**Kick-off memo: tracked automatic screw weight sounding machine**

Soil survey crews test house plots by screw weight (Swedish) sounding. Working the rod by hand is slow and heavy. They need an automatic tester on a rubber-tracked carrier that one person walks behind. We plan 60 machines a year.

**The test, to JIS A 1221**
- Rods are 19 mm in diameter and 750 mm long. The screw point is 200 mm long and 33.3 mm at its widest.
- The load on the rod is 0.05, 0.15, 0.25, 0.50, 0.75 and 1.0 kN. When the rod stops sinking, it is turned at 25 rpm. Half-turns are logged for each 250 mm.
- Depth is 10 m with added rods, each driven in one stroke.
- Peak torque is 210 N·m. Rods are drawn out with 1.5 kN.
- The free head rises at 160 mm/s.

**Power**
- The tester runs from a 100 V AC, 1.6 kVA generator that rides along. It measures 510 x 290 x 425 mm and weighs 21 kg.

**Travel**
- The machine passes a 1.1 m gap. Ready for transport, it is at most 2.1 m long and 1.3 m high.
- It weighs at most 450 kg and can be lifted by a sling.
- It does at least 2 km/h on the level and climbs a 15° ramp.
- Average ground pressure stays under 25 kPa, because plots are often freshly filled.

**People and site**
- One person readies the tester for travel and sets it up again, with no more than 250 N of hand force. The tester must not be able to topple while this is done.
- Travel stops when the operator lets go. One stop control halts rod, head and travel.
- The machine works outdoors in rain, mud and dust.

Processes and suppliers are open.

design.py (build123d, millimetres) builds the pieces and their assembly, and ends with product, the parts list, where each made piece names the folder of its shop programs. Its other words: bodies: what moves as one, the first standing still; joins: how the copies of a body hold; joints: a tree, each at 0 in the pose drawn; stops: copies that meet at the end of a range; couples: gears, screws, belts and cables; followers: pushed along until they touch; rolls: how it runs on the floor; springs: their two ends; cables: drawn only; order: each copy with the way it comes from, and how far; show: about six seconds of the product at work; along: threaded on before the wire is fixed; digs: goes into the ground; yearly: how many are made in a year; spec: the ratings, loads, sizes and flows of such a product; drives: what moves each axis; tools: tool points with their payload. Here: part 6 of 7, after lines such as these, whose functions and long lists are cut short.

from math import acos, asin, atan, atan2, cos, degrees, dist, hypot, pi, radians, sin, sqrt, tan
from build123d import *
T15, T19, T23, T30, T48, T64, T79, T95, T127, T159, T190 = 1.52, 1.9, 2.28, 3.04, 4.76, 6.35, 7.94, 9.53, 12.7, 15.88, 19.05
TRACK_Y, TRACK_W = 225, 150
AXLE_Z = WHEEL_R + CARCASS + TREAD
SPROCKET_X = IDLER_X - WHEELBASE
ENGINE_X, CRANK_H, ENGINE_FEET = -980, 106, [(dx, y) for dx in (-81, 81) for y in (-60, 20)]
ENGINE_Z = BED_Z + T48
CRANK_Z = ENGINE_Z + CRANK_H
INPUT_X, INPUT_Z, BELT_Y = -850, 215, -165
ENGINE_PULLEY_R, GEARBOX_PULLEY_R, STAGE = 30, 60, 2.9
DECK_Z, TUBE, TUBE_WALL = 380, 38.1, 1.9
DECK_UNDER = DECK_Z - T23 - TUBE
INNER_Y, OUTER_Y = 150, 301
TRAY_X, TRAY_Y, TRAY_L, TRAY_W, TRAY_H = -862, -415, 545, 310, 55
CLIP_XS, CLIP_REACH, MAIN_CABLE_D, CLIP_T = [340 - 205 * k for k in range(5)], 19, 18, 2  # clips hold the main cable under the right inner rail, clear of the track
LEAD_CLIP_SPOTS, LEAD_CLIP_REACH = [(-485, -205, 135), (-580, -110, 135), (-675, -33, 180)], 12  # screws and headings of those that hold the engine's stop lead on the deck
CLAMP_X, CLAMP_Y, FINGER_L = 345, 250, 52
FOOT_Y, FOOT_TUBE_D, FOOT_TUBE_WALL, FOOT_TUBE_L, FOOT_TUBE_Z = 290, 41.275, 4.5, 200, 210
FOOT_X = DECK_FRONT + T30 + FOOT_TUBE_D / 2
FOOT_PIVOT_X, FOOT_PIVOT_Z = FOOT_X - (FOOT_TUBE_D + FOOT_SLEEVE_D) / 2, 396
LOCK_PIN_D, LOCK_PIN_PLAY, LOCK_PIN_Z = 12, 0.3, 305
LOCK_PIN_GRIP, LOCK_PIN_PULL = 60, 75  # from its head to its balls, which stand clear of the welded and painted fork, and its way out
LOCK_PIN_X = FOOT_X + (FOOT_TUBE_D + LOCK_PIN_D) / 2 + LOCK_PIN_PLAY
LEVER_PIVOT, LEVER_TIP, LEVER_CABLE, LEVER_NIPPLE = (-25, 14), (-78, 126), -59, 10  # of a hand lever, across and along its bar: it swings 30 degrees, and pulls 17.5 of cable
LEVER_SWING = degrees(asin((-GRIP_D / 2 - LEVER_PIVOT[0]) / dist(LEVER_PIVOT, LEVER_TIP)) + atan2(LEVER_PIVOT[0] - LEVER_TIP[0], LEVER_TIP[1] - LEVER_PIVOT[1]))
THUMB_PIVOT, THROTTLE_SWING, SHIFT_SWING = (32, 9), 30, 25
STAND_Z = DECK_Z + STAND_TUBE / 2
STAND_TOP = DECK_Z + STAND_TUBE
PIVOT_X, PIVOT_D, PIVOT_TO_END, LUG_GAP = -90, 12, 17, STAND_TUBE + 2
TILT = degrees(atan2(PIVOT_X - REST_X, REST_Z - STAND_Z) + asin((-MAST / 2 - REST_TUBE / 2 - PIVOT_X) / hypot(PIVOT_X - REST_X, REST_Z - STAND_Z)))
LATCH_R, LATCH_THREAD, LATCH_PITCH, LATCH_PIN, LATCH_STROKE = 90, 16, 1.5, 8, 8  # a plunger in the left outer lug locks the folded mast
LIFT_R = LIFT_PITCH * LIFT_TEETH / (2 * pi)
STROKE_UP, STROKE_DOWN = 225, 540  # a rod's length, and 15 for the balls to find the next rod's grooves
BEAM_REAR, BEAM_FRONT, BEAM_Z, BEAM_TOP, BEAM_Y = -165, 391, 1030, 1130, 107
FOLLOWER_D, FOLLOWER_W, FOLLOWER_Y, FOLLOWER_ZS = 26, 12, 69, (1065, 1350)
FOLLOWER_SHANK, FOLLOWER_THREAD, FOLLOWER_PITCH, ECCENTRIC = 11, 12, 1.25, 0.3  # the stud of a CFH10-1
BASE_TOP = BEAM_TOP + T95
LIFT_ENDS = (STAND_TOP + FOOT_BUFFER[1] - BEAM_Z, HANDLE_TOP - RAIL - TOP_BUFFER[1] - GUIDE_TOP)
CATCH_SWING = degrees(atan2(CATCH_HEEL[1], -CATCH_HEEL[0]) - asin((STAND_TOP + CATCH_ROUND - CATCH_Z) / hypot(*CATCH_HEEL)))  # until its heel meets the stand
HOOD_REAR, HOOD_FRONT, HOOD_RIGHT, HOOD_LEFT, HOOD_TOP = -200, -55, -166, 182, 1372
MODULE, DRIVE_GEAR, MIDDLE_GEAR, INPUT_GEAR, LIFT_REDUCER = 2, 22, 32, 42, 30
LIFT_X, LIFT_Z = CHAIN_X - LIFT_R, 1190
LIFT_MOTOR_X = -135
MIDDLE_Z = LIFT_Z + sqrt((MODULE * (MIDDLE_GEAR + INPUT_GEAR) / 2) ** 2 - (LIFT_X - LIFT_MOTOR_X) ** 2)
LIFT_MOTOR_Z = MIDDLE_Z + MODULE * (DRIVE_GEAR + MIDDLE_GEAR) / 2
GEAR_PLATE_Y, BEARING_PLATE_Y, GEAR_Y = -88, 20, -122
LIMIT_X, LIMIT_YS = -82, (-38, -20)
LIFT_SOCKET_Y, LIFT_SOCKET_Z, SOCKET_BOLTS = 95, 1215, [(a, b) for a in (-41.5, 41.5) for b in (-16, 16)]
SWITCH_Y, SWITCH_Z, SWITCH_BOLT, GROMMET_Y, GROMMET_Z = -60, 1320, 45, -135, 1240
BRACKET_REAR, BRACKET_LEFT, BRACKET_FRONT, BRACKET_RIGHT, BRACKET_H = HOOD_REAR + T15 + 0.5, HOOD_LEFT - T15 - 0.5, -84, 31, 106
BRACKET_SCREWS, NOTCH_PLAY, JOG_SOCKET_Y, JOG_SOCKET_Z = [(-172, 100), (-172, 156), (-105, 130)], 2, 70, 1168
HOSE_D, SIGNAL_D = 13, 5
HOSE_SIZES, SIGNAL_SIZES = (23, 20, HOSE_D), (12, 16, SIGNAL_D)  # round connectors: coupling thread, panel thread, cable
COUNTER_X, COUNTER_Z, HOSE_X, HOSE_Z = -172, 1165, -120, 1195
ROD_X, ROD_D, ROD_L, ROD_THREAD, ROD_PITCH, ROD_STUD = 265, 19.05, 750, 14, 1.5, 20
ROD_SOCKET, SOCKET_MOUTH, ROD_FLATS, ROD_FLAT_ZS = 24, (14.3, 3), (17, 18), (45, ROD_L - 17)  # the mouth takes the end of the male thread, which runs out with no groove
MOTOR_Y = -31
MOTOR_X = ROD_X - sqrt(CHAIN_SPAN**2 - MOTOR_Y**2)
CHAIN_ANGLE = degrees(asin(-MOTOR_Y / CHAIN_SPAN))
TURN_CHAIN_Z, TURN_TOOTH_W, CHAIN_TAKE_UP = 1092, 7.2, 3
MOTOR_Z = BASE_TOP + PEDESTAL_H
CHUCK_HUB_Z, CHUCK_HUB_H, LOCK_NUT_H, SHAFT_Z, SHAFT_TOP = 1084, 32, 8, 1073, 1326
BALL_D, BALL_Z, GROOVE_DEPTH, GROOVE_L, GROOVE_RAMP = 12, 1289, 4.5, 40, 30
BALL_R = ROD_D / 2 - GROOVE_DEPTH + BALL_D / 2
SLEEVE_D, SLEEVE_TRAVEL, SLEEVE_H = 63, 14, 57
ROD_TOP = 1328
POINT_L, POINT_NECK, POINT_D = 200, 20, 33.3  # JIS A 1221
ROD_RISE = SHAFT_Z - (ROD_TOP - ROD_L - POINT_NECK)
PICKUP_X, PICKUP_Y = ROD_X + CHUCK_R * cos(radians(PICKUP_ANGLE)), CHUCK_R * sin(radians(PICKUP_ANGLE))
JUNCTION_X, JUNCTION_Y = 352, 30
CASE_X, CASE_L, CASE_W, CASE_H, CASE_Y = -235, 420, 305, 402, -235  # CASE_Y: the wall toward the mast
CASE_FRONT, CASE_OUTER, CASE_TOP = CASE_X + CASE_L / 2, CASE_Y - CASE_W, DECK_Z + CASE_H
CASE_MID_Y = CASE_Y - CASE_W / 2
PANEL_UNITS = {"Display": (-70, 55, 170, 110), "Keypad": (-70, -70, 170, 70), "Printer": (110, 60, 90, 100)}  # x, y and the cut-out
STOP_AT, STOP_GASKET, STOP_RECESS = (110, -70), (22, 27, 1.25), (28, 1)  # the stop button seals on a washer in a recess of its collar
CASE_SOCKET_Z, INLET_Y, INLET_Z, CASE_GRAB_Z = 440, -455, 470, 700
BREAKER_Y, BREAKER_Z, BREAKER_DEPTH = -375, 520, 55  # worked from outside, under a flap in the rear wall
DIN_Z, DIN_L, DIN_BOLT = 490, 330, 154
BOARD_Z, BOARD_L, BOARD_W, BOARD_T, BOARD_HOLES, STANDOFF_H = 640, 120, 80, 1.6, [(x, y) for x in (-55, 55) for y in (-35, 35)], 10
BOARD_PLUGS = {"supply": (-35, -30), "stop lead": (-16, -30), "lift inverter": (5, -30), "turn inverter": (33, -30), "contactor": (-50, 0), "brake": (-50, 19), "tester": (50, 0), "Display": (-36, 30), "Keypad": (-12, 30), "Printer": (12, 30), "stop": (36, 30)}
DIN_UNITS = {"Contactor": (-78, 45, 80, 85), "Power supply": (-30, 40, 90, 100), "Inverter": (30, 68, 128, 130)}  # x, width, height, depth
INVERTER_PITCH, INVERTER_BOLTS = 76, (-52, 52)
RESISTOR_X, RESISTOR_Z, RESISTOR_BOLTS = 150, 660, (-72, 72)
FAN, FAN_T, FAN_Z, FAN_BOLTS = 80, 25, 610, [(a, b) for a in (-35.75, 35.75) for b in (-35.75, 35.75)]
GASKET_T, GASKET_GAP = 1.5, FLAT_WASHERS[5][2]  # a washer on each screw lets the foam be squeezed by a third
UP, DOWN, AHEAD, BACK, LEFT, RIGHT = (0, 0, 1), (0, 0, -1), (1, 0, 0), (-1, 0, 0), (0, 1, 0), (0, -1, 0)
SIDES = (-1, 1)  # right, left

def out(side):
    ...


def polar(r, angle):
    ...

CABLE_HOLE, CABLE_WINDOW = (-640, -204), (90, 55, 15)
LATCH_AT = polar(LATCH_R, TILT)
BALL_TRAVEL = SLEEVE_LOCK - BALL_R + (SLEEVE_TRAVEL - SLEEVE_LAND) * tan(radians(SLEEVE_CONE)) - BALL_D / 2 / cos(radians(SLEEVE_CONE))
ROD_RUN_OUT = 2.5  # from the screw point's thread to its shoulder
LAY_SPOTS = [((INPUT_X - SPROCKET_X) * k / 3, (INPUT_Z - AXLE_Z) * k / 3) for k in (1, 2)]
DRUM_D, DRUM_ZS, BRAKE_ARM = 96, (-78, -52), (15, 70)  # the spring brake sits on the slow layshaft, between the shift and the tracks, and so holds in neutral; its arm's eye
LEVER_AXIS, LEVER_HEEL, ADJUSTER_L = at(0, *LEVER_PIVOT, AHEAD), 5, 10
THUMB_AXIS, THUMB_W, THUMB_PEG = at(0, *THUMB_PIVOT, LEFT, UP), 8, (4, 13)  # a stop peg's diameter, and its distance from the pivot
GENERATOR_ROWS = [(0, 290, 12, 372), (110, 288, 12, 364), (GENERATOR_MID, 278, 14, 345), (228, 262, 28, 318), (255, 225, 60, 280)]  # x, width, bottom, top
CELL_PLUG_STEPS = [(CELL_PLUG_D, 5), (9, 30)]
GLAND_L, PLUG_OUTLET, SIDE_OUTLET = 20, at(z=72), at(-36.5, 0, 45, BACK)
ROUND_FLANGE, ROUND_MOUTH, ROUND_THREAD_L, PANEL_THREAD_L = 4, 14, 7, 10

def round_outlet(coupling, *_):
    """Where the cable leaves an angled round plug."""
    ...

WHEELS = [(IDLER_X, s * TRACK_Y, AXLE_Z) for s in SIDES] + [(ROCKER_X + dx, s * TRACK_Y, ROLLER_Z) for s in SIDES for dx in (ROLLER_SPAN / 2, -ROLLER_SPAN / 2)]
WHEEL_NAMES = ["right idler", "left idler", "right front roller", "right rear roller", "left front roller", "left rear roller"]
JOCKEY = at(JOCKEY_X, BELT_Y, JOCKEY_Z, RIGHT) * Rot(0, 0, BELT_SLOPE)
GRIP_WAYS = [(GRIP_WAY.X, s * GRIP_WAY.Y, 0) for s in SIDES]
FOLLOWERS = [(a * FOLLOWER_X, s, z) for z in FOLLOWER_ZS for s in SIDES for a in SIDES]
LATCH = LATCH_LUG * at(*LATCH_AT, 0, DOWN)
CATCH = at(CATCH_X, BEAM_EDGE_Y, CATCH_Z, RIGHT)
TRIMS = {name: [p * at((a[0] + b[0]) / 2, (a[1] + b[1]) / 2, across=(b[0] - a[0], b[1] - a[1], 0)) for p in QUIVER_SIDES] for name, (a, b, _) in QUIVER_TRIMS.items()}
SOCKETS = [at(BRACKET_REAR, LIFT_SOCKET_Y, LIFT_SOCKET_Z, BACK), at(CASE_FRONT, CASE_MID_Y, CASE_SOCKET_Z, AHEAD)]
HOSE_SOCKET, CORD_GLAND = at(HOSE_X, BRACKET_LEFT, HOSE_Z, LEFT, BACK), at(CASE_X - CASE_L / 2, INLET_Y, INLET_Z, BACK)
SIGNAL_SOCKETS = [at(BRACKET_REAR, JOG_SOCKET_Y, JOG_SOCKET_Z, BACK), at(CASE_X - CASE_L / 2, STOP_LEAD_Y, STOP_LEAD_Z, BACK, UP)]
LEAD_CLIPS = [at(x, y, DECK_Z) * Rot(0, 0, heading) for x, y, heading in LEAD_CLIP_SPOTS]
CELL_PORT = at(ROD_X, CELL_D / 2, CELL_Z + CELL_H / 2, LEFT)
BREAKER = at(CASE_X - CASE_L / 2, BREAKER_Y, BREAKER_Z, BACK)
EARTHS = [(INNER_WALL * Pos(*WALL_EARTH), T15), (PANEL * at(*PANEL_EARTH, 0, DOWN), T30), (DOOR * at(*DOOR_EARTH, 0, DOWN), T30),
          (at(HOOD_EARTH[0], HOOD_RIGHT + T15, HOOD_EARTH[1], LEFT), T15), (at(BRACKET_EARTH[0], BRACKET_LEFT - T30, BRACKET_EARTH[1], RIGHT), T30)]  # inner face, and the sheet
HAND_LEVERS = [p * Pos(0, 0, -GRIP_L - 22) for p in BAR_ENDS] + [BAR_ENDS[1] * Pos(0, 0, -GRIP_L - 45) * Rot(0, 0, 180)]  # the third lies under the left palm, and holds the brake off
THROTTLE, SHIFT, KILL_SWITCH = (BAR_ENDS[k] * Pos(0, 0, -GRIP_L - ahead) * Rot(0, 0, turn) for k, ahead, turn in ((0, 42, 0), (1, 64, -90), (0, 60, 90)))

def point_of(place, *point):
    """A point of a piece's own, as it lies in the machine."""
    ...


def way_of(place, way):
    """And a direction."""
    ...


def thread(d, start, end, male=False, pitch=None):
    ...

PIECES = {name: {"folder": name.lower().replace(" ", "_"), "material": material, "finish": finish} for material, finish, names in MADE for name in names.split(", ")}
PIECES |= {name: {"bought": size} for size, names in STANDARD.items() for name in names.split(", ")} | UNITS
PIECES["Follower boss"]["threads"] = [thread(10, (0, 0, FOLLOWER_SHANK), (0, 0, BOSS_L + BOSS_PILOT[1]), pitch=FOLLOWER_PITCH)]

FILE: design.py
PIECES["Latch lug"]["threads"] = [thread(LATCH_THREAD, (*LATCH_AT, 0), (*LATCH_AT, T64), pitch=LATCH_PITCH)]
PIECES["Rod"]["threads"] = [thread(ROD_THREAD, (0, 0, SOCKET_MOUTH[1]), (0, 0, ROD_SOCKET), pitch=ROD_PITCH), thread(ROD_THREAD, (0, 0, ROD_L + ROD_STUD), (0, 0, ROD_L), True, ROD_PITCH)]
PIECES["Screw point"]["threads"] = [thread(ROD_THREAD, (0, 0, POINT_L + POINT_NECK + ROD_STUD), (0, 0, POINT_L + POINT_NECK + ROD_RUN_OUT), True, ROD_PITCH)]


def n(name, *numbers):
    """The names of some copies of a piece."""
    return [f"{name}-{k}" for k in numbers]


def upto(name, last, first=1):
    return n(name, *range(first, last + 1))


def one(names):
    return [f"{name}-1" for name in names.split(", ")]


def join(kind, first, others):
    return [[first, other, kind] for other in others]


def put(copies, way=None, travel=60, **more):
    return {"put": [copies] if isinstance(copies, str) else copies, **({"from": list(way), "travel": travel} if way else {}), **more}


def led(copies, *moves):
    """A step of several straight moves, from its place outward."""
    return {"put": copies, "path": [list(move) for move in moves]}


def group(name, *steps):
    return {"group": name, "steps": list(steps)}


def hinge(name, on, point, axis, **more):
    return {"name": name, "type": "hinge", "on": on, "moves": name, "at": list(point), "axis": list(axis), **more}


HANDS = list(zip((1, 2), SIDES, ("right", "left")))
WEIGHTS = upto("Square weight", 2) + ["Front weight-1"]
LEVER_NAMES = {"right steering": "Steering lever-1", "left steering": "Steering lever-2", "brake lever": "Brake lever-1"}
BAR_FITTINGS = [[["Kill switch-1"], one("Throttle housing, Throttle lever"), one("Lever bracket, Steering lever")],
                [one("Shift housing, Shift lever"), ["Lever bracket-3", "Brake lever-1"], ["Lever bracket-2", "Steering lever-2"]]]  # as they go onto each bar
BALL_NAMES = [f"ball {k}" for k in range(1, 4)]
BALL_WAYS = [(*polar(1, CHAIN_ANGLE + 120 * k), 0) for k in range(3)]
FOLLOWER_NAMES = [f"follower {k}" for k in range(1, 9)]


def wheel_copies(k):
    return n("Idler wheel", 2 * k - 1, 2 * k) if k <= 2 else n("Roller wheel", 2 * k - 5, 2 * k - 4)


BODIES = {
    "carrier": ["Frame side-1"],
    "crankshaft": ["Crankshaft-1", "Clutch pulley-1", "Pulley key-1", "Gear washer-2", "Gear bolt-2"],
    "slow layshaft": ["Slow layshaft-1"], "fast layshaft": ["Fast layshaft-1"], "jockey": ["Jockey pulley-1"],
    "gearbox input": ["Gearbox input-1", "Gearbox pulley-1", "Pulley key-2", "Gear washer-3", "Gear bolt-3"],
    **{f"{hand} track": [f"{name}-{k}" for name in ("Gearbox output", "Drive sprocket", "Sprocket key", "Axle washer", "Axle bolt")] for k, _, hand in HANDS},
    **{name: n("Wheel hub", k) + wheel_copies(k) + n("Wheel bearing outer", 2 * k - 1, 2 * k) + n("Wheel seal", 2 * k - 1, 2 * k) for k, name in enumerate(WHEEL_NAMES, 1)},
    **{f"{hand} lock pin": n("Lock pin", k) for k, _, hand in HANDS},
    **{f"{hand} leg": [f"Foot {name}-{k}" for name in ("tube", "sleeve", "boss", "screw")] for k, _, hand in HANDS},
    **{f"{hand} foot": n("Foot post", k) + n("Foot plate", k) + n("Post plug", k) for k, _, hand in HANDS},
    **{f"{hand} clamp": n("Clamp finger", k) for k, _, hand in HANDS},
    **{name: [copy] for name, copy in LEVER_NAMES.items()}, "throttle": ["Throttle lever-1"], "shift": ["Shift lever-1"], "latch": ["Latch pin-1"],
    "tilt": one("Mast back, Mast front, Cross member, Rod guide, Mast foot, Mast cap, Handle bar, Lift chain, Catch lug, Catch screw") + upto("Mast screw", 4) + upto("Large liner", 12, 9)
    + [c for name in ("Stand tube", "Rail", "Handle post", "Chain anchor", "Limit dog", "Connecting link", "Closing plate", "Link clip", "Lower buffer") for c in upto(name, 2)],
    "catch": ["Mast catch-1"],
    "lift": one("Guide front, Guide top, Beam floor, Lift base, Gear plate, Bearing plate, Gear pin, Pin washer, Pin bolt, Lift motor, Depth encoder, Lift hood, Hood lid, Gear cover, Hour counter, Jog switch, Grommet, "
                "Socket bracket, Inlet, Angled plug, Hose socket, Hose plug, Gland nut, Signal socket, Signal plug, Signal nut, "
                "Chuck base, Motor pedestal, Turn motor, Motor bearing outer, Chuck chain, Chuck housing, Lip seal, Lower bearing outer, Upper bearing outer, Load cell, Cell plug, "
                "Lead bush, Chuck cap, Cap seal, Turn pickup, Gauge amplifier, Front weight")
    + n("Earth stud", 4, 5) + n("Earth washer", 4, 5) + n("Earth nut", 4, 5) + [c for count, names in (
        (2, "Carriage side, Beam end, Upper buffer, Plate dowel, Diamond pin, Lift bearing outer, Encoder screw, Limit switch, Hood handle, Hood spacer, Spacer washer, Spacer screw, Switch screw, Base handle, Horn, Amplifier screw, Square weight, Chuck bearing outer"),
        (4, "Knob ear, Screw ear, Slide pad, Knob, Ear screw, Lift motor screw, Limit screw, Hood screw, Gear cover screw, Gear cover nut, Inlet screw, Turn motor washer, Turn motor screw, Housing screw, Cap screw"),
        (3, "Bracket screw"), (5, "Plate screw"), (8, "Follower boss, Follower stud, Follower washer, Follower screw")) for name in names.split(", ") for c in upto(name, count)],
    **{name: n("Follower roller", k) for k, name in enumerate(FOLLOWER_NAMES, 1)},
    # the one-way clutches and the freewheel stand as locked: the first let the carriage sink slower than the motor runs, the second lets a sinking point spin
    "lift sprocket": one("Lift shaft, Clutch key, Lift key, Lift sprocket, Input gear, Encoder hub, Hub screw") + ["Shaft washer-2", "Freewheel bolt-2"]
    + [c for name in ("Lift spacer", "Lift bearing inner", "One-way clutch inner", "One-way clutch outer") for c in upto(name, 2)],
    "middle gear": one("Middle gear, Needle bearing"),
    "lift motor": one("Lift motor shaft, Drive gear, Gear key, Gear washer, Gear bolt"),
    "turn motor": one("Turn motor shaft, Freewheel key, Motor bearing inner, Motor spacer, Freewheel inner, Freewheel outer, Motor sprocket, Shaft washer, Freewheel bolt"),
    "chuck": one("Chuck shaft, Chuck key, Seal sleeve, Lower bearing inner, Upper bearing inner, Chuck sprocket, Lock nut, Sleeve spring, Chuck collar, Collar ring") + upto("Chuck bearing inner", 2) + upto("Collar pin", 2),
    **{name: n("Ball", k) for k, name in enumerate(BALL_NAMES, 1)},
    "sleeve": one("Chuck sleeve, Sleeve disc") + upto("Disc screw", 3),
    "rod": one("Rod, Screw point"),
}

JOINS = [  # welds are MAG fillet and flare welds, TIG on sheet under 2 mm
    *(j for k, _, _ in HANDS for j in (
        join("weld", f"Frame side-{k}", upto("Bearer", 2) + upto("Frame web", 2) + one("Rocker shaft, Engine bed, Bumper") + n("Tension lug", k))
        + join("weld", f"Frame web-{k}", n("Bearer", k)) + join("weld", f"Inner rocker-{k}", ["Rocker shaft-1"]) + join("clamp", f"Axle collar-{k}", ["Idler axle-1"]) + join("weld", f"Cover post-{k}", ["Belt shield-1"])
        + join("weld", f"Inner rail-{k}", upto("Cross tube", 2) + one("Rear tube, Deck plate") + upto("Bay tube", 3 * k, 3 * k - 2) + n("Arm end", k))
        + join("weld", ("Right rail-1", "Left rail-1")[k - 1], upto("Bay tube", 3 * k, 3 * k - 2) + ["Deck plate-1"] + n("Arm end", k) + n("Foot gusset", k) + n("Lifting eye", k, k + 2))
        + [j for cheek in n("Foot cheek", k, k + 2) for j in join("weld", cheek, n("Arm end", k) + n("Foot stop", k) + ["Deck plate-1"])]
        + join("weld", f"Foot tube-{k}", n("Foot sleeve", k) + n("Foot boss", k)) + join("weld", f"Rail cap-{k}", n("Foot tube", k + 2) + [("Low rail-1", "Left rail-1")[k - 1]])
        + join("weld", f"Foot post-{k}", n("Foot plate", k)) + join("press", f"Post plug-{k}", n("Foot post", k)) + join("snap", f"Pivot clip-{k + 2}", n("Foot pin", k))
        + join("weld", ("Right handlebar-1", "Left handlebar-1")[k - 1], n("Handlebar foot", k) + n("Handlebar cheek", k))
        + join("press", ("Right handlebar-1", "Left handlebar-1")[k - 1], n("Grip", k)) + join("clamp", ("Right handlebar-1", "Left handlebar-1")[k - 1], [unit[0] for unit in BAR_FITTINGS[k - 1]])
        + join("weld", f"Rest post-{k}", one("Rest foot, Rest rung, Rest bar"))
        + join("weld", f"Quiver side-{k}", upto("Quiver wall", 2) + one("Quiver belly, Pocket back, Deck plate")) + join("clamp", f"Quiver side-{k}", n("Mouth trim", k) + n("Pocket trim", k))
        + join("weld", f"Stand tube-{k}", one("Cross member, Rod guide")) + join("weld", f"Handle post-{k}", n("Rail", k) + ["Handle bar-1"])
        + join("weld", f"Carriage side-{k}", upto("Beam end", 2) + one("Guide front, Guide top, Beam floor") + n("Knob ear", k, k + 2) + n("Screw ear", k, k + 2))
        + join("press", "Lift shaft-1", n("Lift bearing inner", k) + n("One-way clutch inner", k)) + join("snap", f"Link clip-{k}", n("Connecting link", k))
        + join("snap", ("Angled plug-1", "Plug-1")[k - 1], [("Inlet-1", "Socket-1")[k - 1]]) + join("snap", f"Pivot clip-{k}", n("Pivot pin", k)))),
    *(j for k, tube in enumerate(upto("Bearer", 2) + upto("Cross tube", 2)) for j in join("weld", tube, n("Large liner", 2 * k + 1, 2 * k + 2))),
    *join("weld", "Cross member-1", upto("Large liner", 12, 9)), *join("weld", "Rear tube-1", upto("Small liner", 4)), *join("weld", "Console tube-1", n("Small liner", 5, 6)),
    *join("weld", "Right rail-1", ["Low rail-1"] + upto("Outrigger", 2)), *join("weld", "Low rail-1", upto("Outrigger", 4, 3)), *join("weld", "Left rail-1", ["Rear tube-1"]),
    *join("press", "Foot tube-3", ["Corner plug-1"]), *join("press", "Foot tube-4", n("Corner plug", 2, 3)),
    *join("weld", "Shelf rail-1", upto("Outrigger", 2)), *join("weld", "Generator tray-1", upto("Outrigger", 4, 3)),
    *join("weld", "Deck plate-1", upto("Pivot lug", 3) + upto("Clamp post", 2) + upto("Shelf stop", 4) + upto("Cross tube", 2) + one("Rear tube, Tie rail, Shelf rail, Latch lug")), *join("weld", "Console tube-1", upto("Handlebar cheek", 2)),
    *join("weld", "Catch keeper-1", ["Cross tube-1", "Inner rail-2"]), ["Catch lug-1", "Cross member-1", "weld"],
    *join("weld", "Mast front-1", one("Mast back, Mast foot, Mast cap") + upto("Rail", 2)),
    *join("weld", "Mast back-1", one("Mast foot, Mast cap") + upto("Rail", 2) + upto("Chain anchor", 2) + upto("Limit dog", 2)),
    *(j for k in range(1, 7) for j in join("press", f"Wheel hub-{k}", wheel_copies(k) + n("Wheel bearing outer", 2 * k - 1, 2 * k) + n("Wheel seal", 2 * k - 1, 2 * k))),
    *join("press", "Input gear-1", upto("One-way clutch outer", 2)), ["Needle bearing-1", "Middle gear-1", "press"], *join("press", "Lift base-1", upto("Plate dowel", 2) + upto("Diamond pin", 2)),
    *join("weld", "Lift hood-1", ["Hood lid-1"] + upto("Hood handle", 2)), *join("snap", "Lift hood-1", one("Hour counter, Grommet")), *join("press", "Lift hood-1", upto("Gear cover nut", 4)),
    *join("weld", "Chuck base-1", upto("Base handle", 2) + upto("Horn", 2)), ["Motor bearing outer-1", "Motor pedestal-1", "press"], ["Freewheel outer-1", "Motor sprocket-1", "press"],
    *join("press", "Chuck housing-1", one("Lip seal, Lower bearing outer, Lead bush")), ["Cap seal-1", "Chuck cap-1", "press"], ["Upper bearing inner-1", "Chuck shaft-1", "press"],
    *(j for copy in WEIGHTS for j in join("rests", copy, upto("Horn", 2))),
    *join("weld", "Case wrap-1", one("Case floor, Case side, Case rim") + upto("Case handle", 2)), *join("press", "Case wrap-1", upto("Standoff", 4)),
    *join("press", "Case rim-1", upto("Clinch nut", 4)), *join("press", "Case side-1", upto("Clinch nut", 8, 5)), ["Panel gasket-1", "Case rim-1", "glue"], ["Door gasket-1", "Case side-1", "glue"],
    *join("glue", "Case rim-1", upto("Gasket washer", 4)), *join("glue", "Case side-1", upto("Gasket washer", 8, 5)), *join("weld", "Case rim-1", upto("Case lip", 2)), ["Filter mat-1", "Case floor-1", "magnet"],
    *([stud, sheet, "press"] for stud, sheet in zip(upto("Earth stud", 5), one("Case wrap, Control panel, Door panel, Lift hood, Socket bracket"))),
    *join("snap", "Control panel-1", one("Display, Keypad, Printer")), *join("clamp", "DIN rail-1", one("Contactor, Power supply") + upto("Inverter", 2)),
    ["Case floor-1", "Deck plate-1", "rests"], ["Generator-1", "Generator tray-1", "rests"],  # an elastic strap holds each of them down
]

JOINTS = [
    *(hinge(f"{hand} track", "carrier", (SPROCKET_X, s * TRACK_Y, AXLE_Z), LEFT) for _, s, hand in HANDS),
    *(hinge(name, "carrier", wheel, LEFT) for name, wheel in zip(WHEEL_NAMES, WHEELS)),
    *(hinge(f"{name} layshaft", "carrier", (SPROCKET_X + dx, 0, AXLE_Z + dz), LEFT) for name, (dx, dz) in zip(("slow", "fast"), LAY_SPOTS)),
    hinge("gearbox input", "carrier", (INPUT_X, BELT_Y, INPUT_Z), LEFT), hinge("crankshaft", "carrier", (ENGINE_X, BELT_Y, CRANK_Z), LEFT), hinge("jockey", "carrier", JOCKEY.position, LEFT),
    *({"name": f"{hand} lock pin", "type": "slide", "on": "carrier", "moves": f"{hand} lock pin", "at": [LOCK_PIN_X, s * FOOT_Y, LOCK_PIN_Z], "axis": out(s), "range": [0, LOCK_PIN_PULL], "comes_out": True} for _, s, hand in HANDS),
    # the pin stands only in its lower hole; for travel it is moved to the upper one, under the raised leg
    *(hinge(f"{hand} leg", "carrier", (FOOT_PIVOT_X, s * FOOT_Y, FOOT_PIVOT_Z), RIGHT, range=[0, 90], after={f"{hand} lock pin": LOCK_PIN_PULL, f"{hand} foot": 100}, holds_by=[f"Lock pin-{k}", f"Foot tube-{k}"]) for k, s, hand in HANDS),
    *({"name": f"{hand} foot", "type": "slide", "on": f"{hand} leg", "moves": f"{hand} foot", "at": [FOOT_X, s * FOOT_Y, FOOT_TUBE_Z], "axis": UP, "range": [0, FOOT_TUBE_Z - T64], "comes_out": True,
       "holds_by": [f"Foot screw-{k}", f"Foot post-{k}"]} for k, s, hand in HANDS),
    *(hinge(f"{hand} clamp", "carrier", (CLAMP_X, s * CLAMP_Y, STAND_TOP), (0, 0, -s), holds_by=[f"Wing nut-{k}", f"Clamp finger-{k}"]) for k, s, hand in HANDS),
    *(hinge(name, "carrier", (p * LEVER_AXIS).position, way_of(p, BACK), range=[0, LEVER_SWING], holds_by="hand") for name, p in zip(LEVER_NAMES, HAND_LEVERS)),
    hinge("throttle", "carrier", (THROTTLE * THUMB_AXIS).position, way_of(THROTTLE, LEFT), range=[0, THROTTLE_SWING], holds_by="hand"),
    hinge("shift", "carrier", (SHIFT * THUMB_AXIS).position, way_of(SHIFT, LEFT), range=[-SHIFT_SWING, SHIFT_SWING], holds_by=one("Shift housing, Shift lever")),
    {"name": "latch", "type": "slide", "on": "carrier", "moves": "latch", "at": list(LATCH.position), "axis": LEFT, "range": [0, LATCH_STROKE], "holds_by": "hand"},
    # the mast is folded by hand, with the weights off and the carriage at its lowest limit, where it holds the catch open: 140 N starts it, and 190 N raises it
    hinge("tilt", "carrier", (PIVOT_X, 0, STAND_Z), RIGHT, range=[0, TILT], after={"right clamp": 90, "left clamp": 90, "latch": LATCH_STROKE, "lift": -STROKE_DOWN}, holds_by=["Clamp finger-1", "Stand tube-1"]),
    {"name": "lift", "type": "slide", "on": "tilt", "moves": "lift", "at": [0, 0, BEAM_TOP], "axis": UP, "range": list(LIFT_ENDS)},
    hinge("catch", "tilt", CATCH.position, RIGHT, range=[0, CATCH_SWING]),
    *(hinge(name, "lift", (x, s * FOLLOWER_Y, z + ECCENTRIC), LEFT) for name, (x, s, z) in zip(FOLLOWER_NAMES, FOLLOWERS)),
    hinge("lift sprocket", "lift", (LIFT_X, 0, LIFT_Z), LEFT), hinge("middle gear", "lift", (LIFT_MOTOR_X, GEAR_Y, MIDDLE_Z), LEFT), hinge("lift motor", "lift", (LIFT_MOTOR_X, GEAR_Y, LIFT_MOTOR_Z), LEFT),
    hinge("chuck", "lift", (ROD_X, 0, BALL_Z), DOWN), hinge("turn motor", "lift", (MOTOR_X, MOTOR_Y, TURN_CHAIN_Z), DOWN),
    {"name": "sleeve", "type": "slide", "on": "chuck", "moves": "sleeve", "at": [ROD_X, 0, BALL_Z], "axis": UP, "range": [-SLEEVE_TRAVEL, 0]},
    *({"name": name, "type": "slide", "on": "chuck", "moves": name, "at": [ROD_X + BALL_R * way[0], BALL_R * way[1], BALL_Z], "axis": way, "range": [0, BALL_TRAVEL], "after": {"sleeve": -SLEEVE_TRAVEL}, "holds_by": "load"}
      for name, way in zip(BALL_NAMES, BALL_WAYS)),
    # the rod hangs on the balls by the tops of its grooves, and bears on them with the grooves' lower ends; freed, it slides up to its point, or down and out
    {"name": "rod", "type": "slide", "on": "chuck", "moves": "rod", "at": [ROD_X, 0, BALL_Z], "axis": DOWN, "range": [-ROD_RISE, ROD_TOP + ROD_STUD - SHAFT_Z], "comes_out": True,
     "after": {"sleeve": -SLEEVE_TRAVEL, **{name: BALL_TRAVEL for name in BALL_NAMES}}, "holds_by": ["Ball-1", "Rod-1"]},
]

COUPLES = [
    {"follows": "slow layshaft", "drive": "right track", "ratio": -STAGE, "between": ["Slow layshaft-1", "Gearbox output-1"], "unit": True},
    {"follows": "left track", "drive": "slow layshaft", "ratio": -1 / STAGE, "between": ["Gearbox output-2", "Slow layshaft-1"], "unit": True},  # both steering clutches stand as engaged, in forward gear; each lever frees and then brakes its own track
    {"follows": "fast layshaft", "drive": "slow layshaft", "ratio": -STAGE, "between": ["Fast layshaft-1", "Slow layshaft-1"], "unit": True},
    {"follows": "gearbox input", "drive": "fast layshaft", "ratio": -STAGE, "between": ["Gearbox input-1", "Fast layshaft-1"], "unit": True},
    {"follows": "crankshaft", "drive": "gearbox input", "between": ["Clutch pulley-1", "Gearbox pulley-1"], "belt": "V-belt-1"},  # the centrifugal clutch stands as closed
    {"follows": "jockey", "drive": "gearbox input", "between": ["Jockey pulley-1", "Gearbox pulley-1"], "belt": "V-belt-1", "crossed": True},
    *({"follows": name, "drive": f"{hand} track", "between": [wheel_copies(m)[0], f"Drive sprocket-{k}"], "belt": f"Track-{k}"}
      for k, _, hand in HANDS for m, name in enumerate(WHEEL_NAMES, 1) if name.startswith(hand)),
    {"follows": "lift sprocket", "drive": "lift", "ratio": degrees(1 / LIFT_R), "between": ["Lift sprocket-1", "Lift chain-1"]},
    {"follows": "middle gear", "drive": "lift sprocket", "ratio": -INPUT_GEAR / MIDDLE_GEAR, "between": ["Middle gear-1", "Input gear-1"]},
    {"follows": "lift motor", "drive": "middle gear", "ratio": -MIDDLE_GEAR / DRIVE_GEAR, "between": ["Drive gear-1", "Middle gear-1"]},
    {"follows": "turn motor", "drive": "chuck", "between": ["Motor sprocket-1", "Chuck sprocket-1"], "belt": "Chuck chain-1"},
    *({"follows": name, "drive": "lift", "between": [f"Follower roller-{k}", f"Rail-{1 + (s > 0)}"], "friction": True} for k, (name, (_, s, _)) in enumerate(zip(FOLLOWER_NAMES, FOLLOWERS), 1)),
]


def both_rings(name, k=1):
    return n(f"{name} inner", k) + n(f"{name} outer", k)


def wheel_group(k):
    return group(WHEEL_NAMES[k - 1], put(f"Wheel hub-{k}"), put(both_rings("Wheel bearing", 2 * k - 1), LEFT, 30), put(f"Hub spacer-{k}", RIGHT, 120), put(both_rings("Wheel bearing", 2 * k), RIGHT, 30),
                 put(f"Wheel seal-{2 * k - 1}", LEFT, 20), put(f"Wheel seal-{2 * k}", RIGHT, 20), put(wheel_copies(k)[0], LEFT, 40), put(wheel_copies(k)[1], RIGHT, 40))


def track_steps(k, s, hand):
    rollers, inward = (2 * k + 1, 2 * k + 2), out(-s)
    inner, outer = ((2, 1), (1, 2))[k - 1]  # which of a roller's two bolts lies toward the frame
    return [
        put(f"Sprocket key-{k}", UP, 20), put(f"Drive sprocket-{k}", out(s)), put(f"Axle washer-{k}", out(s)), put(f"Axle bolt-{k}", out(s)),
        wheel_group(k), put(f"Axle ring-{2 * k - 2 + outer}", out(s), 140), put(f"@{hand} idler", out(s), 140), put(f"Axle ring-{2 * k - 2 + inner}", out(s)), put(f"Axle washer-{k + 2}", out(s)), put(f"Axle bolt-{k + 2}", out(s)),
        *(wheel_group(m) for m in rollers),
        put(n("Roller axle", *(m - 2 for m in rollers)), out(s)), put(n("Rocker bolt", *(2 * m - 6 + inner for m in rollers)), inward),
        put(n("Axle ring", *(2 * m - 2 + outer for m in rollers)), out(s), 140), *(put(f"@{WHEEL_NAMES[m - 1]}", out(s), 140) for m in rollers),
        put(n("Axle ring", *(2 * m - 2 + inner for m in rollers)), out(s)), put(f"Outer rocker-{k}", out(s)), put(n("Rocker bolt", *(2 * m - 6 + outer for m in rollers), 8 + k), out(s)),
        put(f"Track-{k}", in_place="opened"),  # the track is endless: it is levered on while the idler is drawn back
    ]


def both(name, travel=60, first=0):
    """Two steps: the right copy from the right, the left one from the left."""
    return [put(f"{name}-{first + k}", out(s), travel) for k, s, _ in HANDS]


def earth(k, outside):
    """An earth stud is pressed in from outside; washer and nut hold its wire's ring lug."""
    inside = tuple(-v for v in outside)
    return [put(f"Earth stud-{k}", outside, 20), put(f"Earth washer-{k}", inside, 20), put(f"Earth nut-{k}", inside, 20)]


ORDER = [
    # track frame, engine and gearbox
    put("Frame side-1"), put(upto("Bearer", 2), LEFT), put(upto("Large liner", 4), UP), put(upto("Frame web", 2), LEFT), put("Frame side-2", LEFT),
    put("Rocker shaft-1", LEFT, 620), *both("Inner rocker", 150), put(upto("Tension lug", 2), AHEAD), put("Engine bed-1", UP), put("Bumper-1", BACK, 130),
    *(step for k, _, hand in HANDS for step in (group(f"{hand} tensioner", put(f"Tension eye-{k}"), put(f"Tension stud-{k}", AHEAD, 30), put(f"Tension nut-{k}", AHEAD, 70)), put(f"@{hand} tensioner", BACK))),
    put("Idler axle-1", LEFT, 620), put(n("Tension nut", 3, 4), AHEAD), *both("Axle collar", 170), put(upto("Collar screw", 2), UP, 30),
    put(one("Engine, Engine shroud, Engine tank, Engine muffler, Crankshaft"), UP, 100), put(upto("Engine washer", 4), DOWN, 30), put(upto("Engine bolt", 4), DOWN, 30),
    put(one("Gearbox, Gearbox input, Slow layshaft, Fast layshaft") + upto("Gearbox output", 2), DOWN, 260), put(upto("Gearbox shim", 2), DOWN, 90), put(upto("Gearbox bolt", 4), RIGHT, 30), put(upto("Gearbox bolt", 8, 5), LEFT, 30),
    group("belt shield", put("Belt shield-1"), put(upto("Cover post", 2), RIGHT, 30), put("Jockey bolt-1", LEFT), put("Shaft washer-3", RIGHT), put(one("Jockey hub, Jockey pulley"), RIGHT), put("Jockey nut-1", RIGHT, 30)),
    put("@belt shield", RIGHT, 80), led(upto("Post screw", 2), (0, 25, 0), (-60, 0, 0), (0, 0, -250)),
    put(upto("Pulley key", 2), AHEAD, 20), put(one("Clutch pulley, Gearbox pulley"), RIGHT), put(n("Gear washer", 2, 3), RIGHT), put(n("Gear bolt", 2, 3), RIGHT),
    put("V-belt-1", in_place="wound"),  # laid over its pulleys while the engine is slid forward and the jockey pulley back
    put("Belt cover-1", RIGHT, 80), put(upto("Cover screw", 2), RIGHT, 90),
    *both("Handlebar stay"), *both("Stay bolt", 30), *(put(f"Stay nut-{k}", out(-s), 30) for k, s, _ in HANDS),
    *(step for hand in HANDS for step in track_steps(*hand)),
    # deck, feet and handlebar
    group("deck", put("Rear tube-1"), put(upto("Inner rail", 2), UP), put(upto("Cross tube", 2), UP), put(upto("Large liner", 8, 5) + upto("Small liner", 4), UP), put(upto("Bay tube", 6), UP), put(one("Left rail, Right rail"), UP), put("Low rail-1", DOWN), put("Catch keeper-1", UP),
          put(upto("Outrigger", 4), RIGHT), put("Shelf rail-1", RIGHT), put(upto("Arm end", 2), AHEAD), put(upto("Rail cap", 2), BACK), put(upto("Foot gusset", 2), DOWN),
          put(n("Foot tube", 3, 4), BACK), put("Deck plate-1", UP), put(upto("Foot stop", 2), UP), put(upto("Foot cheek", 4), UP, 120), *both("Lifting eye"), *both("Lifting eye", first=2), put(upto("Pivot lug", 3) + ["Latch lug-1"], UP), put(upto("Clamp post", 2), UP),
          put(upto("Shelf stop", 4), UP), put("Generator tray-1", UP, 120), put("Tie rail-1", UP),
          put("Quiver side-1", UP), put(upto("Quiver wall", 2), LEFT, 110), put(one("Quiver belly, Pocket back"), LEFT, 110), put("Quiver side-2", LEFT),
          *(put(upto(name, 2), way_of(places[0], RIGHT), 20) for name, places in TRIMS.items()), put(upto("Cable clip", 5), DOWN, 30), put(upto("Clip screw", 5), DOWN, 20),
          put(upto("Lead clip", 3), UP, 30), put(upto("Clip bolt", 3), UP, 20), put(upto("Clip nut", 3), DOWN, 50)),
    put("@deck", UP, 560), put(upto("Deck bolt", 4), UP, 100), put(upto("Deck nut", 4), DOWN, 30), put(upto("Fender", 2), DOWN, 40), put(upto("Fender screw", 4), DOWN, 20), put("Edge trim-1", UP, 20),
    put(upto("Corner plug", 2), DOWN, 30), put("Corner plug-3", UP, 30),
    *(step for k, s, hand in HANDS for step in (group(f"{hand} leg", put(f"Foot tube-{k}"), put(n("Foot sleeve", k) + n("Foot boss", k), BACK, 30)), put(f"@{hand} leg", AHEAD, 120))),
    *both("Foot pin", 80), put(n("Pivot clip", 3, 4), UP, 30), *both("Lock pin", 80),
    *(step for k, s, hand in HANDS for step in (group(f"{hand} foot", put(f"Foot plate-{k}"), put(f"Foot post-{k}", UP), put(f"Post plug-{k}", UP, 30)), put(f"@{hand} foot", DOWN, 220))), put(upto("Foot screw", 2), BACK, 30),
    group("handlebar", put("Console tube-1"), put(n("Small liner", 5, 6), UP), *both("Handlebar cheek"), put("Right handlebar-1", RIGHT), put("Left handlebar-1", LEFT), put(upto("Handlebar foot", 2), DOWN)),
    put("@handlebar", UP, 420), put(upto("Handlebar bolt", 4), UP, 70), put(upto("Handlebar nut", 4), DOWN, 30),
    *both("Stay bolt", 30, 2), *(put(f"Stay nut-{k + 2}", out(-s), 30) for k, s, _ in HANDS),
    group("mast rest", put("Rest foot-1"), put(upto("Rest post", 2), UP), put("Rest rung-1", AHEAD), put("Rest bar-1", UP)),
    put("Console-1", UP, 130), put("@mast rest", UP), put(upto("Console screw", 2), UP, 70), put(upto("Console nut", 2), DOWN, 30),
    *(put(unit, way, 190) for k, (units, way) in enumerate(zip(BAR_FITTINGS, GRIP_WAYS), 1) for unit in units + [n("Grip", k)]),
    # mast, carriage and stand
    group("carriage", put("Carriage side-1"), put(upto("Beam end", 2) + ["Guide front-1"], LEFT), put("Beam floor-1", DOWN), put("Carriage side-2", LEFT), put("Guide top-1", UP),
          put(n("Knob ear", 1, 3) + n("Screw ear", 1, 3), RIGHT), put(n("Knob ear", 2, 4) + n("Screw ear", 2, 4), LEFT),
          *(step for k, (name, (_, s, z)) in enumerate(zip(FOLLOWER_NAMES, FOLLOWERS), 1) for step in (
              group(name, put(f"Follower boss-{k}"), put(n("Follower stud", k) + n("Follower roller", k), out(-s), 30)), led([f"@{name}"], (0, -s * 58, 0), (-150, 0, 0) if z > BEAM_TOP else (0, 0, -150)),
              put(f"Follower washer-{k}", out(s), 20), put(f"Follower screw-{k}", out(s), 30)))),
    group("stand", put("Cross member-1"), put(upto("Large liner", 12, 9), UP), put("Stand tube-1", RIGHT), put("Stand tube-2", LEFT), put(one("Rod guide, Catch lug"), UP), put(upto("Lower buffer", 2), UP, 30)),
    group("tester", put("Mast back-1"), put("Mast front-1", AHEAD), put("Mast foot-1", DOWN), put("Mast cap-1", UP), *both("Rail"), put(upto("Handle post", 2), UP), put("Handle bar-1", UP), put(upto("Chain anchor", 2) + upto("Limit dog", 2), BACK),
          put("Lift chain-1", BACK), led(upto("Connecting link", 2), (0, -20, 0), (-30, 0, 0)), put(upto("Closing plate", 2), LEFT, 20), led(upto("Link clip", 2), (0, 0, -7), (0, 20, 0)),
          put("@carriage", DOWN, 980), put(upto("Upper buffer", 2), UP, 30), put(n("Slide pad", 1, 3), RIGHT, 40), put(n("Slide pad", 2, 4), LEFT, 40), put("@stand", DOWN), put(upto("Mast screw", 4), DOWN)),
    put("@tester", UP, 720), *both("Pivot pin", 100), put(upto("Pivot clip", 2), UP, 30), put(one("Latch body, Latch pin"), LEFT, 30), put(upto("Clamp finger", 2), UP), put(upto("Wing nut", 2), UP),
    led(["Mast catch-1"], (40, 0, 0), (0, 0, 200)), put("Catch screw-1", LEFT, 30),
    # lift unit
    group("middle gear", put("Middle gear-1"), put("Needle bearing-1", RIGHT, 30)),
    group("input gear", put("Input gear-1"), put(both_rings("One-way clutch", 2), LEFT, 30), put(both_rings("One-way clutch", 1), RIGHT, 30)),
    group("hood", put("Lift hood-1"), put("Hood lid-1", UP), *both("Hood handle"), put("Hour counter-1", RIGHT), put("Jog switch-1", BACK), put(upto("Switch screw", 2), AHEAD, 20),
          put("Grommet-1", BACK, 20), *earth(4, RIGHT), put(upto("Gear cover nut", 4), BACK, 20), put("Gear cover-1", AHEAD, 20), put(upto("Gear cover screw", 4), AHEAD, 20)),
    group("sockets", put("Socket bracket-1"), *earth(5, LEFT), put(one("Inlet, Signal socket"), BACK), put(upto("Inlet screw", 4) + ["Signal nut-1"], AHEAD, 20), put("Hose socket-1", LEFT), put("Gland nut-1", RIGHT, 20)),
    group("lift base", put("Lift base-1"), put(upto("Plate dowel", 2) + upto("Diamond pin", 2), UP, 20), put(upto("Limit switch", 2), UP), put(upto("Limit screw", 4), UP, 30)),
    group("lift unit", put("Lift shaft-1"), put("Lift key-1", AHEAD, 20), put("Lift sprocket-1", LEFT, 130), put("Lift spacer-2", LEFT), put(both_rings("Lift bearing", 2), LEFT),
          put(both_rings("Lift bearing", 1), RIGHT), put("Gear plate-1", RIGHT), put("Bearing plate-1", LEFT), put("@lift base", DOWN), put(upto("Plate screw", 5), DOWN, 30),
          put(one("Depth encoder, Encoder hub"), LEFT), put(upto("Encoder screw", 2), LEFT, 30), put("Hub screw-1", AHEAD, 50), put("@sockets", LEFT, 150), put(upto("Bracket screw", 3), UP, 20),
          put(one("Lift motor, Lift motor shaft"), LEFT, 80), put(upto("Lift motor screw", 4), RIGHT, 30), put("Lift spacer-1", RIGHT), put("Clutch key-1", AHEAD, 20), put("Gear key-1", DOWN, 8),
          put("@input gear", RIGHT), put("Drive gear-1", RIGHT), put("Gear pin-1", RIGHT), put("@middle gear", RIGHT),
          put(one("Gear washer, Pin washer") + ["Shaft washer-2"], RIGHT), put(one("Gear bolt, Pin bolt") + ["Freewheel bolt-2"], RIGHT),
          put(upto("Spacer washer", 2), RIGHT, 20), put(upto("Hood spacer", 2), RIGHT, 20),
          put("@hood", UP, 260), put(upto("Hood screw", 2) + upto("Spacer screw", 2), RIGHT, 20), put(n("Hood screw", 3, 4), LEFT, 20), put("Signal plug-1", BACK, 30)),
    led(["@lift unit"], (-14, 0, 0), (0, 0, 20), (-200, 0, 0)),
    # chuck unit
    group("motor sprocket", put("Motor sprocket-1"), put(both_rings("Freewheel"), DOWN, 30)),
    group("sleeve", put("Chuck sleeve-1"), put("Sleeve disc-1", DOWN), put(upto("Disc screw", 3), DOWN, 20)),
    group("chuck cap", put("Chuck cap-1"), put("Cap seal-1", UP, 20)),
    group("spindle", put("Chuck shaft-1"), put("@chuck cap", DOWN, 170), put(both_rings("Upper bearing"), DOWN, 150)),
    group("chuck unit", put("Chuck base-1"), put(upto("Base handle", 2) + upto("Horn", 2), UP), put("Turn pickup-1", UP), put("Chuck housing-1", UP), put(upto("Housing screw", 4), DOWN, 30), put("Lip seal-1", DOWN, 20),
          put(both_rings("Lower bearing"), UP, 100), *(put(both_rings("Chuck bearing", k), UP, 100) for k in (1, 2)), put("Load cell-1", UP), put("Cell plug-1", LEFT, 30), put("Lead bush-1", LEFT, 30),
          put("@spindle", UP, 180), put(upto("Cap screw", 4), UP, 30), put("Seal sleeve-1", DOWN, 80), put("Chuck key-1", BALL_WAYS[0], 20), put("Chuck sprocket-1", DOWN), put("Lock nut-1", DOWN),
          *(put(f"Ball-{k}", way, 30) for k, way in enumerate(BALL_WAYS, 1)), put("Sleeve spring-1", UP, 110), put("@sleeve", UP, 110), put("Chuck collar-1", UP),
          put(upto("Collar pin", 2), BALL_WAYS[0]), put("Collar ring-1", UP, 30),
          group("pedestal", put("Motor pedestal-1"), put(both_rings("Motor bearing"), DOWN, 30)), put("@pedestal", UP), put(one("Turn motor, Turn motor shaft"), UP, 160),
          put(upto("Turn motor washer", 4), DOWN, 20), put(upto("Turn motor screw", 4), DOWN, 100), put("Motor spacer-1", DOWN, 80), put("Freewheel key-1", AHEAD, 20), put("@motor sprocket", DOWN), put("Shaft washer-1", DOWN), put("Freewheel bolt-1", DOWN),
          put("Chuck chain-1", in_place="wound"), put("Gauge amplifier-1", UP), put(upto("Amplifier screw", 2), DOWN, 20)),
    put("@chuck unit", UP, 640), *(led(n("Knob", k, k + 2), (0, 0, 75), (0, s * 200, 0)) for k, s, _ in HANDS), put(upto("Ear screw", 4), DOWN, 30), put("Hose plug-1", LEFT, 30),
    put("Rod-1", UP, 800, aside={**{f"Ball-{k}": [GROOVE_DEPTH * 1.05 * v for v in way] for k, way in enumerate(BALL_WAYS, 1)}, **{c: [0, 0, -SLEEVE_TRAVEL] for c in BODIES["sleeve"]}}),
    put("Screw point-1", DOWN, 340),
    *(led([copy], (0, 0, 60), (220, 0, 0)) for copy in WEIGHTS),
    # controller and generator
    group("panel", put("Control panel-1"), *(put(one(f"{name}, {name} gasket"), UP, 80) for name in PANEL_UNITS), put(one("Stop button, Stop gasket"), UP, 80), put("Stop nut-1", DOWN, 70), *earth(2, UP)),
    group("door", put("Door panel-1"), *earth(3, RIGHT)),
    group("rim", put("Case rim-1"), put(upto("Clinch nut", 4), DOWN, 20)), group("side", put("Case side-1"), put(upto("Clinch nut", 8, 5), LEFT, 20)),
    group("controller", put("Case wrap-1"), put("Case floor-1", DOWN), put("@side", RIGHT), put("@rim", UP), put(["Case handle-1", "Case lip-1"], BACK), put(["Case handle-2", "Case lip-2"], AHEAD),
          put("Filter mat-1", UP, 420), put("Signal socket-2", BACK, 20), put("Signal nut-2", AHEAD, 20), put(upto("Standoff", 4), LEFT, 20), *earth(1, LEFT),
          led(["Fan-1"], (60, 0, 0), (0, 0, 260)), put("Fan louvre-1", BACK, 20), put(upto("Fan screw", 4), BACK, 45), put(upto("Fan nut", 4), AHEAD, 20),
          led(["Brake resistor-1"], (0, -100, 0), (0, 0, 260)), put(upto("Resistor screw", 2), LEFT, 20), put(upto("Resistor nut", 2), RIGHT, 20),
          put("Socket-1", AHEAD), led(upto("Socket screw", 4), (-80, 0, 0), (0, 0, 420)), put("Gland-1", BACK), put("Gland nut-2", AHEAD, 20),
          led(["DIN rail-1"], (0, -100, 0), (0, 0, 340)), put(upto("Rail screw", 2), LEFT, 20), led(upto("Rail nut", 2), (0, -100, 0), (0, 0, 340)),
          put("Breaker-1", BACK, 70), led(upto("Breaker screw", 4), (80, 0, 0), (0, 0, 340)),
          led(one("Contactor, Power supply") + upto("Inverter", 2), (0, -40, 0), (0, 0, 380)), put(upto("Inverter screw", 4), LEFT, 20), put("Processor board-1", RIGHT, 320), put(upto("Board screw", 4), RIGHT, 20),
          put(["Panel gasket-1"] + upto("Gasket washer", 4), UP, 20), put("@panel", UP, 80), put(upto("Panel screw", 4), UP, 20),
          put(["Door gasket-1"] + upto("Gasket washer", 8, 5), RIGHT, 20), put("@door", RIGHT), put("Door frame-1", RIGHT), put(upto("Door screw", 4), RIGHT, 30)),
    put("@controller", UP, 80), put(one("Generator, Fuel cap") + upto("Generator end", 2), UP, 100), put("Angled plug-1", BACK), put("Plug-1", AHEAD), put("Signal plug-2", BACK, 20),
]


def cable(d, *stations, finish="black rubber", body="carrier"):
    """Each station is a point and the cable's direction there, on the body named before it."""
    through = []
    for station in stations:
        if isinstance(station, str):
            body = station
        else:
            through.append([body, list(station[0]), list(station[1])])
    return {"d": d, "finish": finish, "through": through}


def lead(d, start, leaves, end, arrives, *between, **words):
    return cable(d, (start, leaves), *between, (end, arrives), **words)


def terminal(name, upper=True, shift=0, depth=10):
    """A terminal on the step of a unit on the controller's rail."""
    x, _, height, deep = DIN_UNITS[name]
    return CASE_X + x + shift, CASE_Y - T15 - deep + depth, DIN_Z + (height / 2 - 14) * (1 if upper else -1)


def on_board(plug):
    x, z = BOARD_PLUGS[plug]
    return CASE_X + x, CASE_Y - STANDOFF_H - BOARD_T, BOARD_Z + z


def under_panel(x, y, depth):
    return CASE_X + x, CASE_MID_Y + y, CASE_TOP + GASKET_GAP + T30 - depth


CLIP_LINE = (-INNER_Y - CLIP_REACH, DECK_UNDER - MAIN_CABLE_D / 2 - CLIP_T)
CASE_SOCKET = (CASE_FRONT - 5, CASE_MID_Y, CASE_SOCKET_Z)
INLET_TAILS = lambda dy, dz=0: (BRACKET_REAR + 5, LIFT_SOCKET_Y + dy, LIFT_SOCKET_Z + dz)
TERMINAL_BOX = lambda dx: (MOTOR_X + 24 + dx, MOTOR_Y + 88, MOTOR_Z + 165)
CORD_END = (CASE_X - CASE_L / 2 + 15, INLET_Y, INLET_Z)
WALL_STUD, PANEL_STUD, DOOR_STUD, HOOD_STUD, BRACKET_STUD = (point_of(p, 0, 0, 6) for p, _ in EARTHS)
HOSE_TAILS, JOG_TAILS, STOP_TAILS = (point_of(p, 0, 0, -PANEL_THREAD_L) for p in (HOSE_SOCKET, *SIGNAL_SOCKETS))
JOG_OUTLET, STOP_OUTLET = (point_of(p * round_outlet(*SIGNAL_SIZES), 0, 0, 0) for p in SIGNAL_SOCKETS)
HOOD_SPLICE = (HOOD_REAR + 6, GROMMET_Y, GROMMET_Z)
THUMB_OUTLETS = [point_of(p * THUMB_AXIS, 0, s * 16, -6.5) for s, p in zip(SIDES, (THROTTLE, SHIFT))]
LEVER_OUTLETS = [(point_of(p, 0, LEVER_CABLE, -ADJUSTER_L), way_of(p, DOWN)) for p in HAND_LEVERS]
BREAKER_POLE = lambda x, y: point_of(BREAKER, x, y, -BREAKER_DEPTH)
IGNITION = lambda y: (ENGINE_X + 92, y, ENGINE_Z + 70)
EARTH_WIRE = "#8aa81e plastic"
GENERATOR_TOP = DECK_UNDER + T19 + GENERATOR_ROWS[0][3]
CABLES = [
    # main cable, from the controller round the right foot, under the deck and up to the lift unit
    cable(MAIN_CABLE_D, (point_of(SOCKETS[1] * PLUG_OUTLET, 0, 0, GLAND_L), AHEAD), ((200, -365, 350), (1, 0.15, -1)), ((440, -335, 225), (1, 0.15, 0)), ((535, -280, 310), (0.1, 0.5, 1)), ((510, -205, 375), (-0.3, 1, 0)),
          ((465, -155, 322), (-0.8, 0.1, -0.4)), *(((x, *CLIP_LINE), BACK) for x in (CLIP_XS[0] + 15, *CLIP_XS[1:-1], CLIP_XS[-1] - 15)), ((-575, -197, 324), (-1, -0.4, 0)), ((*CABLE_HOLE, DECK_Z), (-0.3, 0, 1)), finish="#55565a rubber"),
    cable(MAIN_CABLE_D, ((*CABLE_HOLE, DECK_Z), (-0.3, 0, 1)), ((-790, -165, 700), (-0.1, 0.1, 1)), "lift", (point_of(SOCKETS[0] * SIDE_OUTLET, 0, 0, GLAND_L), (0.15, 1, 0))),
    # generator cord, and the controller's wiring
    lead(13, (TRAY_X + 253, TRAY_Y - 40, DECK_UNDER + 205), AHEAD, CORD_END, AHEAD, ((CASE_X - CASE_L / 2 - 30, INLET_Y, INLET_Z), AHEAD)),
    lead(7, CORD_END, AHEAD, BREAKER_POLE(-20, 8), BACK, ((CASE_X - 125, -430, 490), (0, 1, 0.5))),
    *(lead(3, start, leaves, WALL_STUD, LEFT, *between, finish=EARTH_WIRE) for start, leaves, *between in (
        (CORD_END, AHEAD), (PANEL_STUD, DOWN, ((CASE_X, -470, 670), BACK)), (DOOR_STUD, LEFT),
        ((CASE_SOCKET[0], CASE_MID_Y - 22, CASE_SOCKET_Z + 7), BACK, ((CASE_X, -430, 590), BACK)), (terminal("Inverter", shift=-22), UP, ((CASE_X - 90, -365, 610), BACK)))),
    lead(5, terminal("Inverter", shift=22), UP, (CASE_X + RESISTOR_X - 20, CASE_Y - T15 - 10, RESISTOR_Z - 50), AHEAD, ((CASE_X + 85, -310, 590), (0.5, 1, 0.2))),
    lead(3, terminal("Power supply"), UP, (CASE_X - CASE_L / 2 + T15 + FAN_T, CASE_MID_Y + FAN / 2 - 1, FAN_Z), BACK, ((CASE_X - 80, -345, 595), BACK)),
    lead(5, BREAKER_POLE(8, -8), AHEAD, terminal("Power supply", shift=-8), DOWN, ((CASE_X - 70, -345, 565), (1, 0.3, 0.2))),
    lead(6, BREAKER_POLE(22, -8), AHEAD, terminal("Contactor", shift=8), DOWN, ((CASE_X - 95, -330, 550), (1, 1, 0.2))),
    *(lead(6, terminal("Contactor", False, 10 - 20 * k), DOWN, terminal("Inverter", False, INVERTER_PITCH * k - 15), UP, ((CASE_X - 25, -335 - 12 * k, 405 - 8 * k), AHEAD)) for k in range(2)),
    *(lead(7, terminal("Inverter", False, INVERTER_PITCH * k + 15), DOWN, (CASE_SOCKET[0], CASE_MID_Y - 10 + 20 * k, CASE_SOCKET_Z - 6), AHEAD, ((CASE_X + INVERTER_PITCH * k + 70, -400 + 22 * k, 405), AHEAD)) for k in range(2)),
    lead(4, terminal("Power supply", shift=10), UP, on_board("supply"), LEFT, ((CASE_X - 28, -295, BOARD_Z - 32), LEFT)),
    lead(4, terminal("Contactor", shift=-12), UP, on_board("contactor"), LEFT, ((CASE_X - 65, -290, BOARD_Z - 5), LEFT)),
    *(lead(4, terminal("Inverter", shift=INVERTER_PITCH * k), UP, on_board(("lift inverter", "turn inverter")[k]), LEFT, ((CASE_X + 12 + 45 * k, -310, BOARD_Z - 32), LEFT)) for k in range(2)),
    lead(7, on_board("tester"), RIGHT, (CASE_SOCKET[0], CASE_MID_Y, CASE_SOCKET_Z + 7), AHEAD, ((CASE_X + 150, -400, 570), DOWN)),
    lead(4, on_board("brake"), RIGHT, (CASE_SOCKET[0], CASE_MID_Y + 22, CASE_SOCKET_Z + 7), AHEAD, ((CASE_X + 20, -385, 640), AHEAD), ((CASE_X + 165, -378, 560), DOWN)),
    *(lead(4, under_panel(x, y, depth), DOWN, on_board(name), LEFT) for name, depth in (("Display", 35), ("Keypad", 25), ("Printer", 60), ("stop", 50)) for x, y, *_ in [PANEL_UNITS.get(name, STOP_AT)]),
    # lift unit
    lead(7, INLET_TAILS(0, 8), AHEAD, (LIFT_MOTOR_X, 125, LIFT_MOTOR_Z - 55), UP, body="lift"),
    lead(4, INLET_TAILS(24, 9), AHEAD, (LIFT_MOTOR_X, 155, LIFT_MOTOR_Z - 55), UP, body="lift"),
    lead(4, INLET_TAILS(-12), AHEAD, (LIFT_X - 23, BEARING_PLATE_Y + T159 + 14, LIFT_Z), AHEAD, body="lift"),
    *(lead(3, INLET_TAILS(-22, -10 + 5 * k), AHEAD, (LIMIT_X - 14, y, BASE_TOP + 7), AHEAD, ((-172 - 6 * k, 30, 1165), RIGHT), body="lift") for k, y in enumerate(LIMIT_YS)),
    lead(4, INLET_TAILS(-22, 8), AHEAD, JOG_TAILS, BACK, ((-160, JOG_SOCKET_Y, 1192), DOWN), body="lift"),
    lead(7, INLET_TAILS(14, -4), AHEAD, HOSE_TAILS, LEFT, body="lift"),
    lead(3, INLET_TAILS(26, -11), AHEAD, BRACKET_STUD, LEFT, ((-170, 142, 1186), (0.2, 1, -0.4)), body="lift", finish=EARTH_WIRE),
    # the hood's own lead, from its plug to the jog switch, and on to the hour counter and the hood's earth stud
    lead(SIGNAL_D, JOG_OUTLET, RIGHT, (HOOD_REAR - 22, SWITCH_Y, SWITCH_Z - 35), UP, ((HOOD_REAR - 12, SWITCH_Y + 25, 1195), (0, -1, 1)), body="lift"),
    lead(4, (HOOD_REAR - 22, SWITCH_Y - 40, SWITCH_Z - 35), DOWN, HOOD_SPLICE, AHEAD, ((HOOD_REAR - 4, GROMMET_Y, GROMMET_Z), AHEAD), body="lift"),
    lead(3, HOOD_SPLICE, AHEAD, (COUNTER_X, HOOD_RIGHT + 12, COUNTER_Z), RIGHT, ((HOOD_REAR + 18, GROMMET_Y, 1215), DOWN), body="lift"),
    lead(3, HOOD_SPLICE, AHEAD, HOOD_STUD, RIGHT, ((HOOD_REAR + 20, GROMMET_Y - 5, 1225), DOWN), body="lift", finish=EARTH_WIRE),
    # hose to the chuck unit, and its sensors
    cable(HOSE_D, (point_of(HOSE_SOCKET * round_outlet(*HOSE_SIZES), 0, 0, 0), AHEAD), ((10, 215, 1205), (1, -0.1, 0.2)), ((110, 150, 1240), (0.6, -1, 0.5)), (TERMINAL_BOX(-15), UP), body="lift"),
    lead(6, TERMINAL_BOX(20), DOWN, (JUNCTION_X - 31, JUNCTION_Y + 42, BASE_TOP + 18), AHEAD, ((230, 85, 1185), (1, 0, -0.6)), body="lift"),
    lead(4, point_of(CELL_PORT, 0, 0, CELL_PLUG_STEPS[1][1]), LEFT, (JUNCTION_X - 10, JUNCTION_Y + 35, BASE_TOP + 42), DOWN, ((ROD_X + 40, 88, BASE_TOP + 66), AHEAD), body="lift"),
    lead(4, (PICKUP_X, PICKUP_Y, BASE_TOP + 22), UP, (JUNCTION_X, JUNCTION_Y - 55, BASE_TOP + 18), LEFT, ((280, -78, 1185), AHEAD), body="lift"),
    # Bowden cables of the steering clutches, the brake, the throttle and the gear shift
    *(cable(5, outlet, ((-1070, s * 208, 713), (1, -s * 0.15, -0.5)), ((-1020, s * 190, 686), (1, -s * 0.7, -0.5)), ((-930, s * 160, 640), (1, 0, -0.7)), ((-815, s * 150, 545), (0.6, -s * 0.3, -1)), ((-785, s * 100, 460), DOWN), ((-780, s * 45, 340), DOWN),
            ((SPROCKET_X - 75, s * 30, INPUT_Z + 60), AHEAD)) for s, outlet in zip(SIDES, LEVER_OUTLETS)),
    cable(5, LEVER_OUTLETS[2], ((-940, 172, 820), (1, -0.1, -0.3)), ((-860, 160, 700), (0.4, 0, -1)), ((-775, 125, 480), DOWN), ((-785, 85, 330), DOWN), ((SPROCKET_X + LAY_SPOTS[0][0] + BRAKE_ARM[0], 3 - DRUM_ZS[0], AXLE_Z + LAY_SPOTS[0][1] + BRAKE_ARM[1]), AHEAD)),
    lead(5, THUMB_OUTLETS[0], way_of(THROTTLE, BACK), (ENGINE_X + 150, -30, ENGINE_Z + 170), BACK, ((-1125, -135, 760), DOWN), ((-1000, -110, 690), AHEAD), ((-785, -50, 600), DOWN)),
    lead(6, THUMB_OUTLETS[1], DOWN, (INPUT_X + 45, 15, INPUT_Z + 52), DOWN, ((-1000, 110, 690), AHEAD), ((-790, 30, 600), DOWN), ((-805, 15, 380), DOWN)),
    # stop leads to the engine's ignition, from the handlebar and from the stop button
    lead(4, point_of(KILL_SWITCH, -11, 21, 8), DOWN, IGNITION(-65), BACK, ((-1000, -140, 675), AHEAD), ((-795, -80, 600), DOWN), ((-810, -68, 420), DOWN)),
    lead(4, under_panel(STOP_AT[0] - 6, STOP_AT[1], 50), DOWN, STOP_TAILS, BACK, ((CASE_X - 40, -420, 560), (-1, 0.3, -0.7)), ((CASE_X - 130, -320, 465), (-1, 0.7, -0.2))),
    lead(3, on_board("stop lead"), RIGHT, STOP_TAILS, BACK, ((CASE_X - 60, -278, 575), (-1, 0, -0.3)), ((CASE_X - 145, -275, 510), (-0.5, 0, -1))),
    lead(SIGNAL_D, STOP_OUTLET, DOWN, IGNITION(-40), BACK, *((point_of(p, x, LEAD_CLIP_REACH, SIGNAL_D / 2 + CLIP_T), way_of(p, AHEAD)) for p in LEAD_CLIPS for x in (-10, 10)), ((-750, -45, DECK_Z + 6), BACK)),
    # elastic straps over the generator and round the controller
    cable(8, *(((TRAY_X - 75, TRAY_Y + y, z), way) for y, z, way in ((-160, DECK_UNDER, UP), (-152, 620, UP), (-100, GENERATOR_TOP - 2, (0, 1, 0.5)), (0, GENERATOR_TOP + 8, LEFT), (100, GENERATOR_TOP - 2, (0, 1, -0.5)),
                                                                     (151, 620, DOWN), (151, DECK_UNDER + 60, DOWN)))),
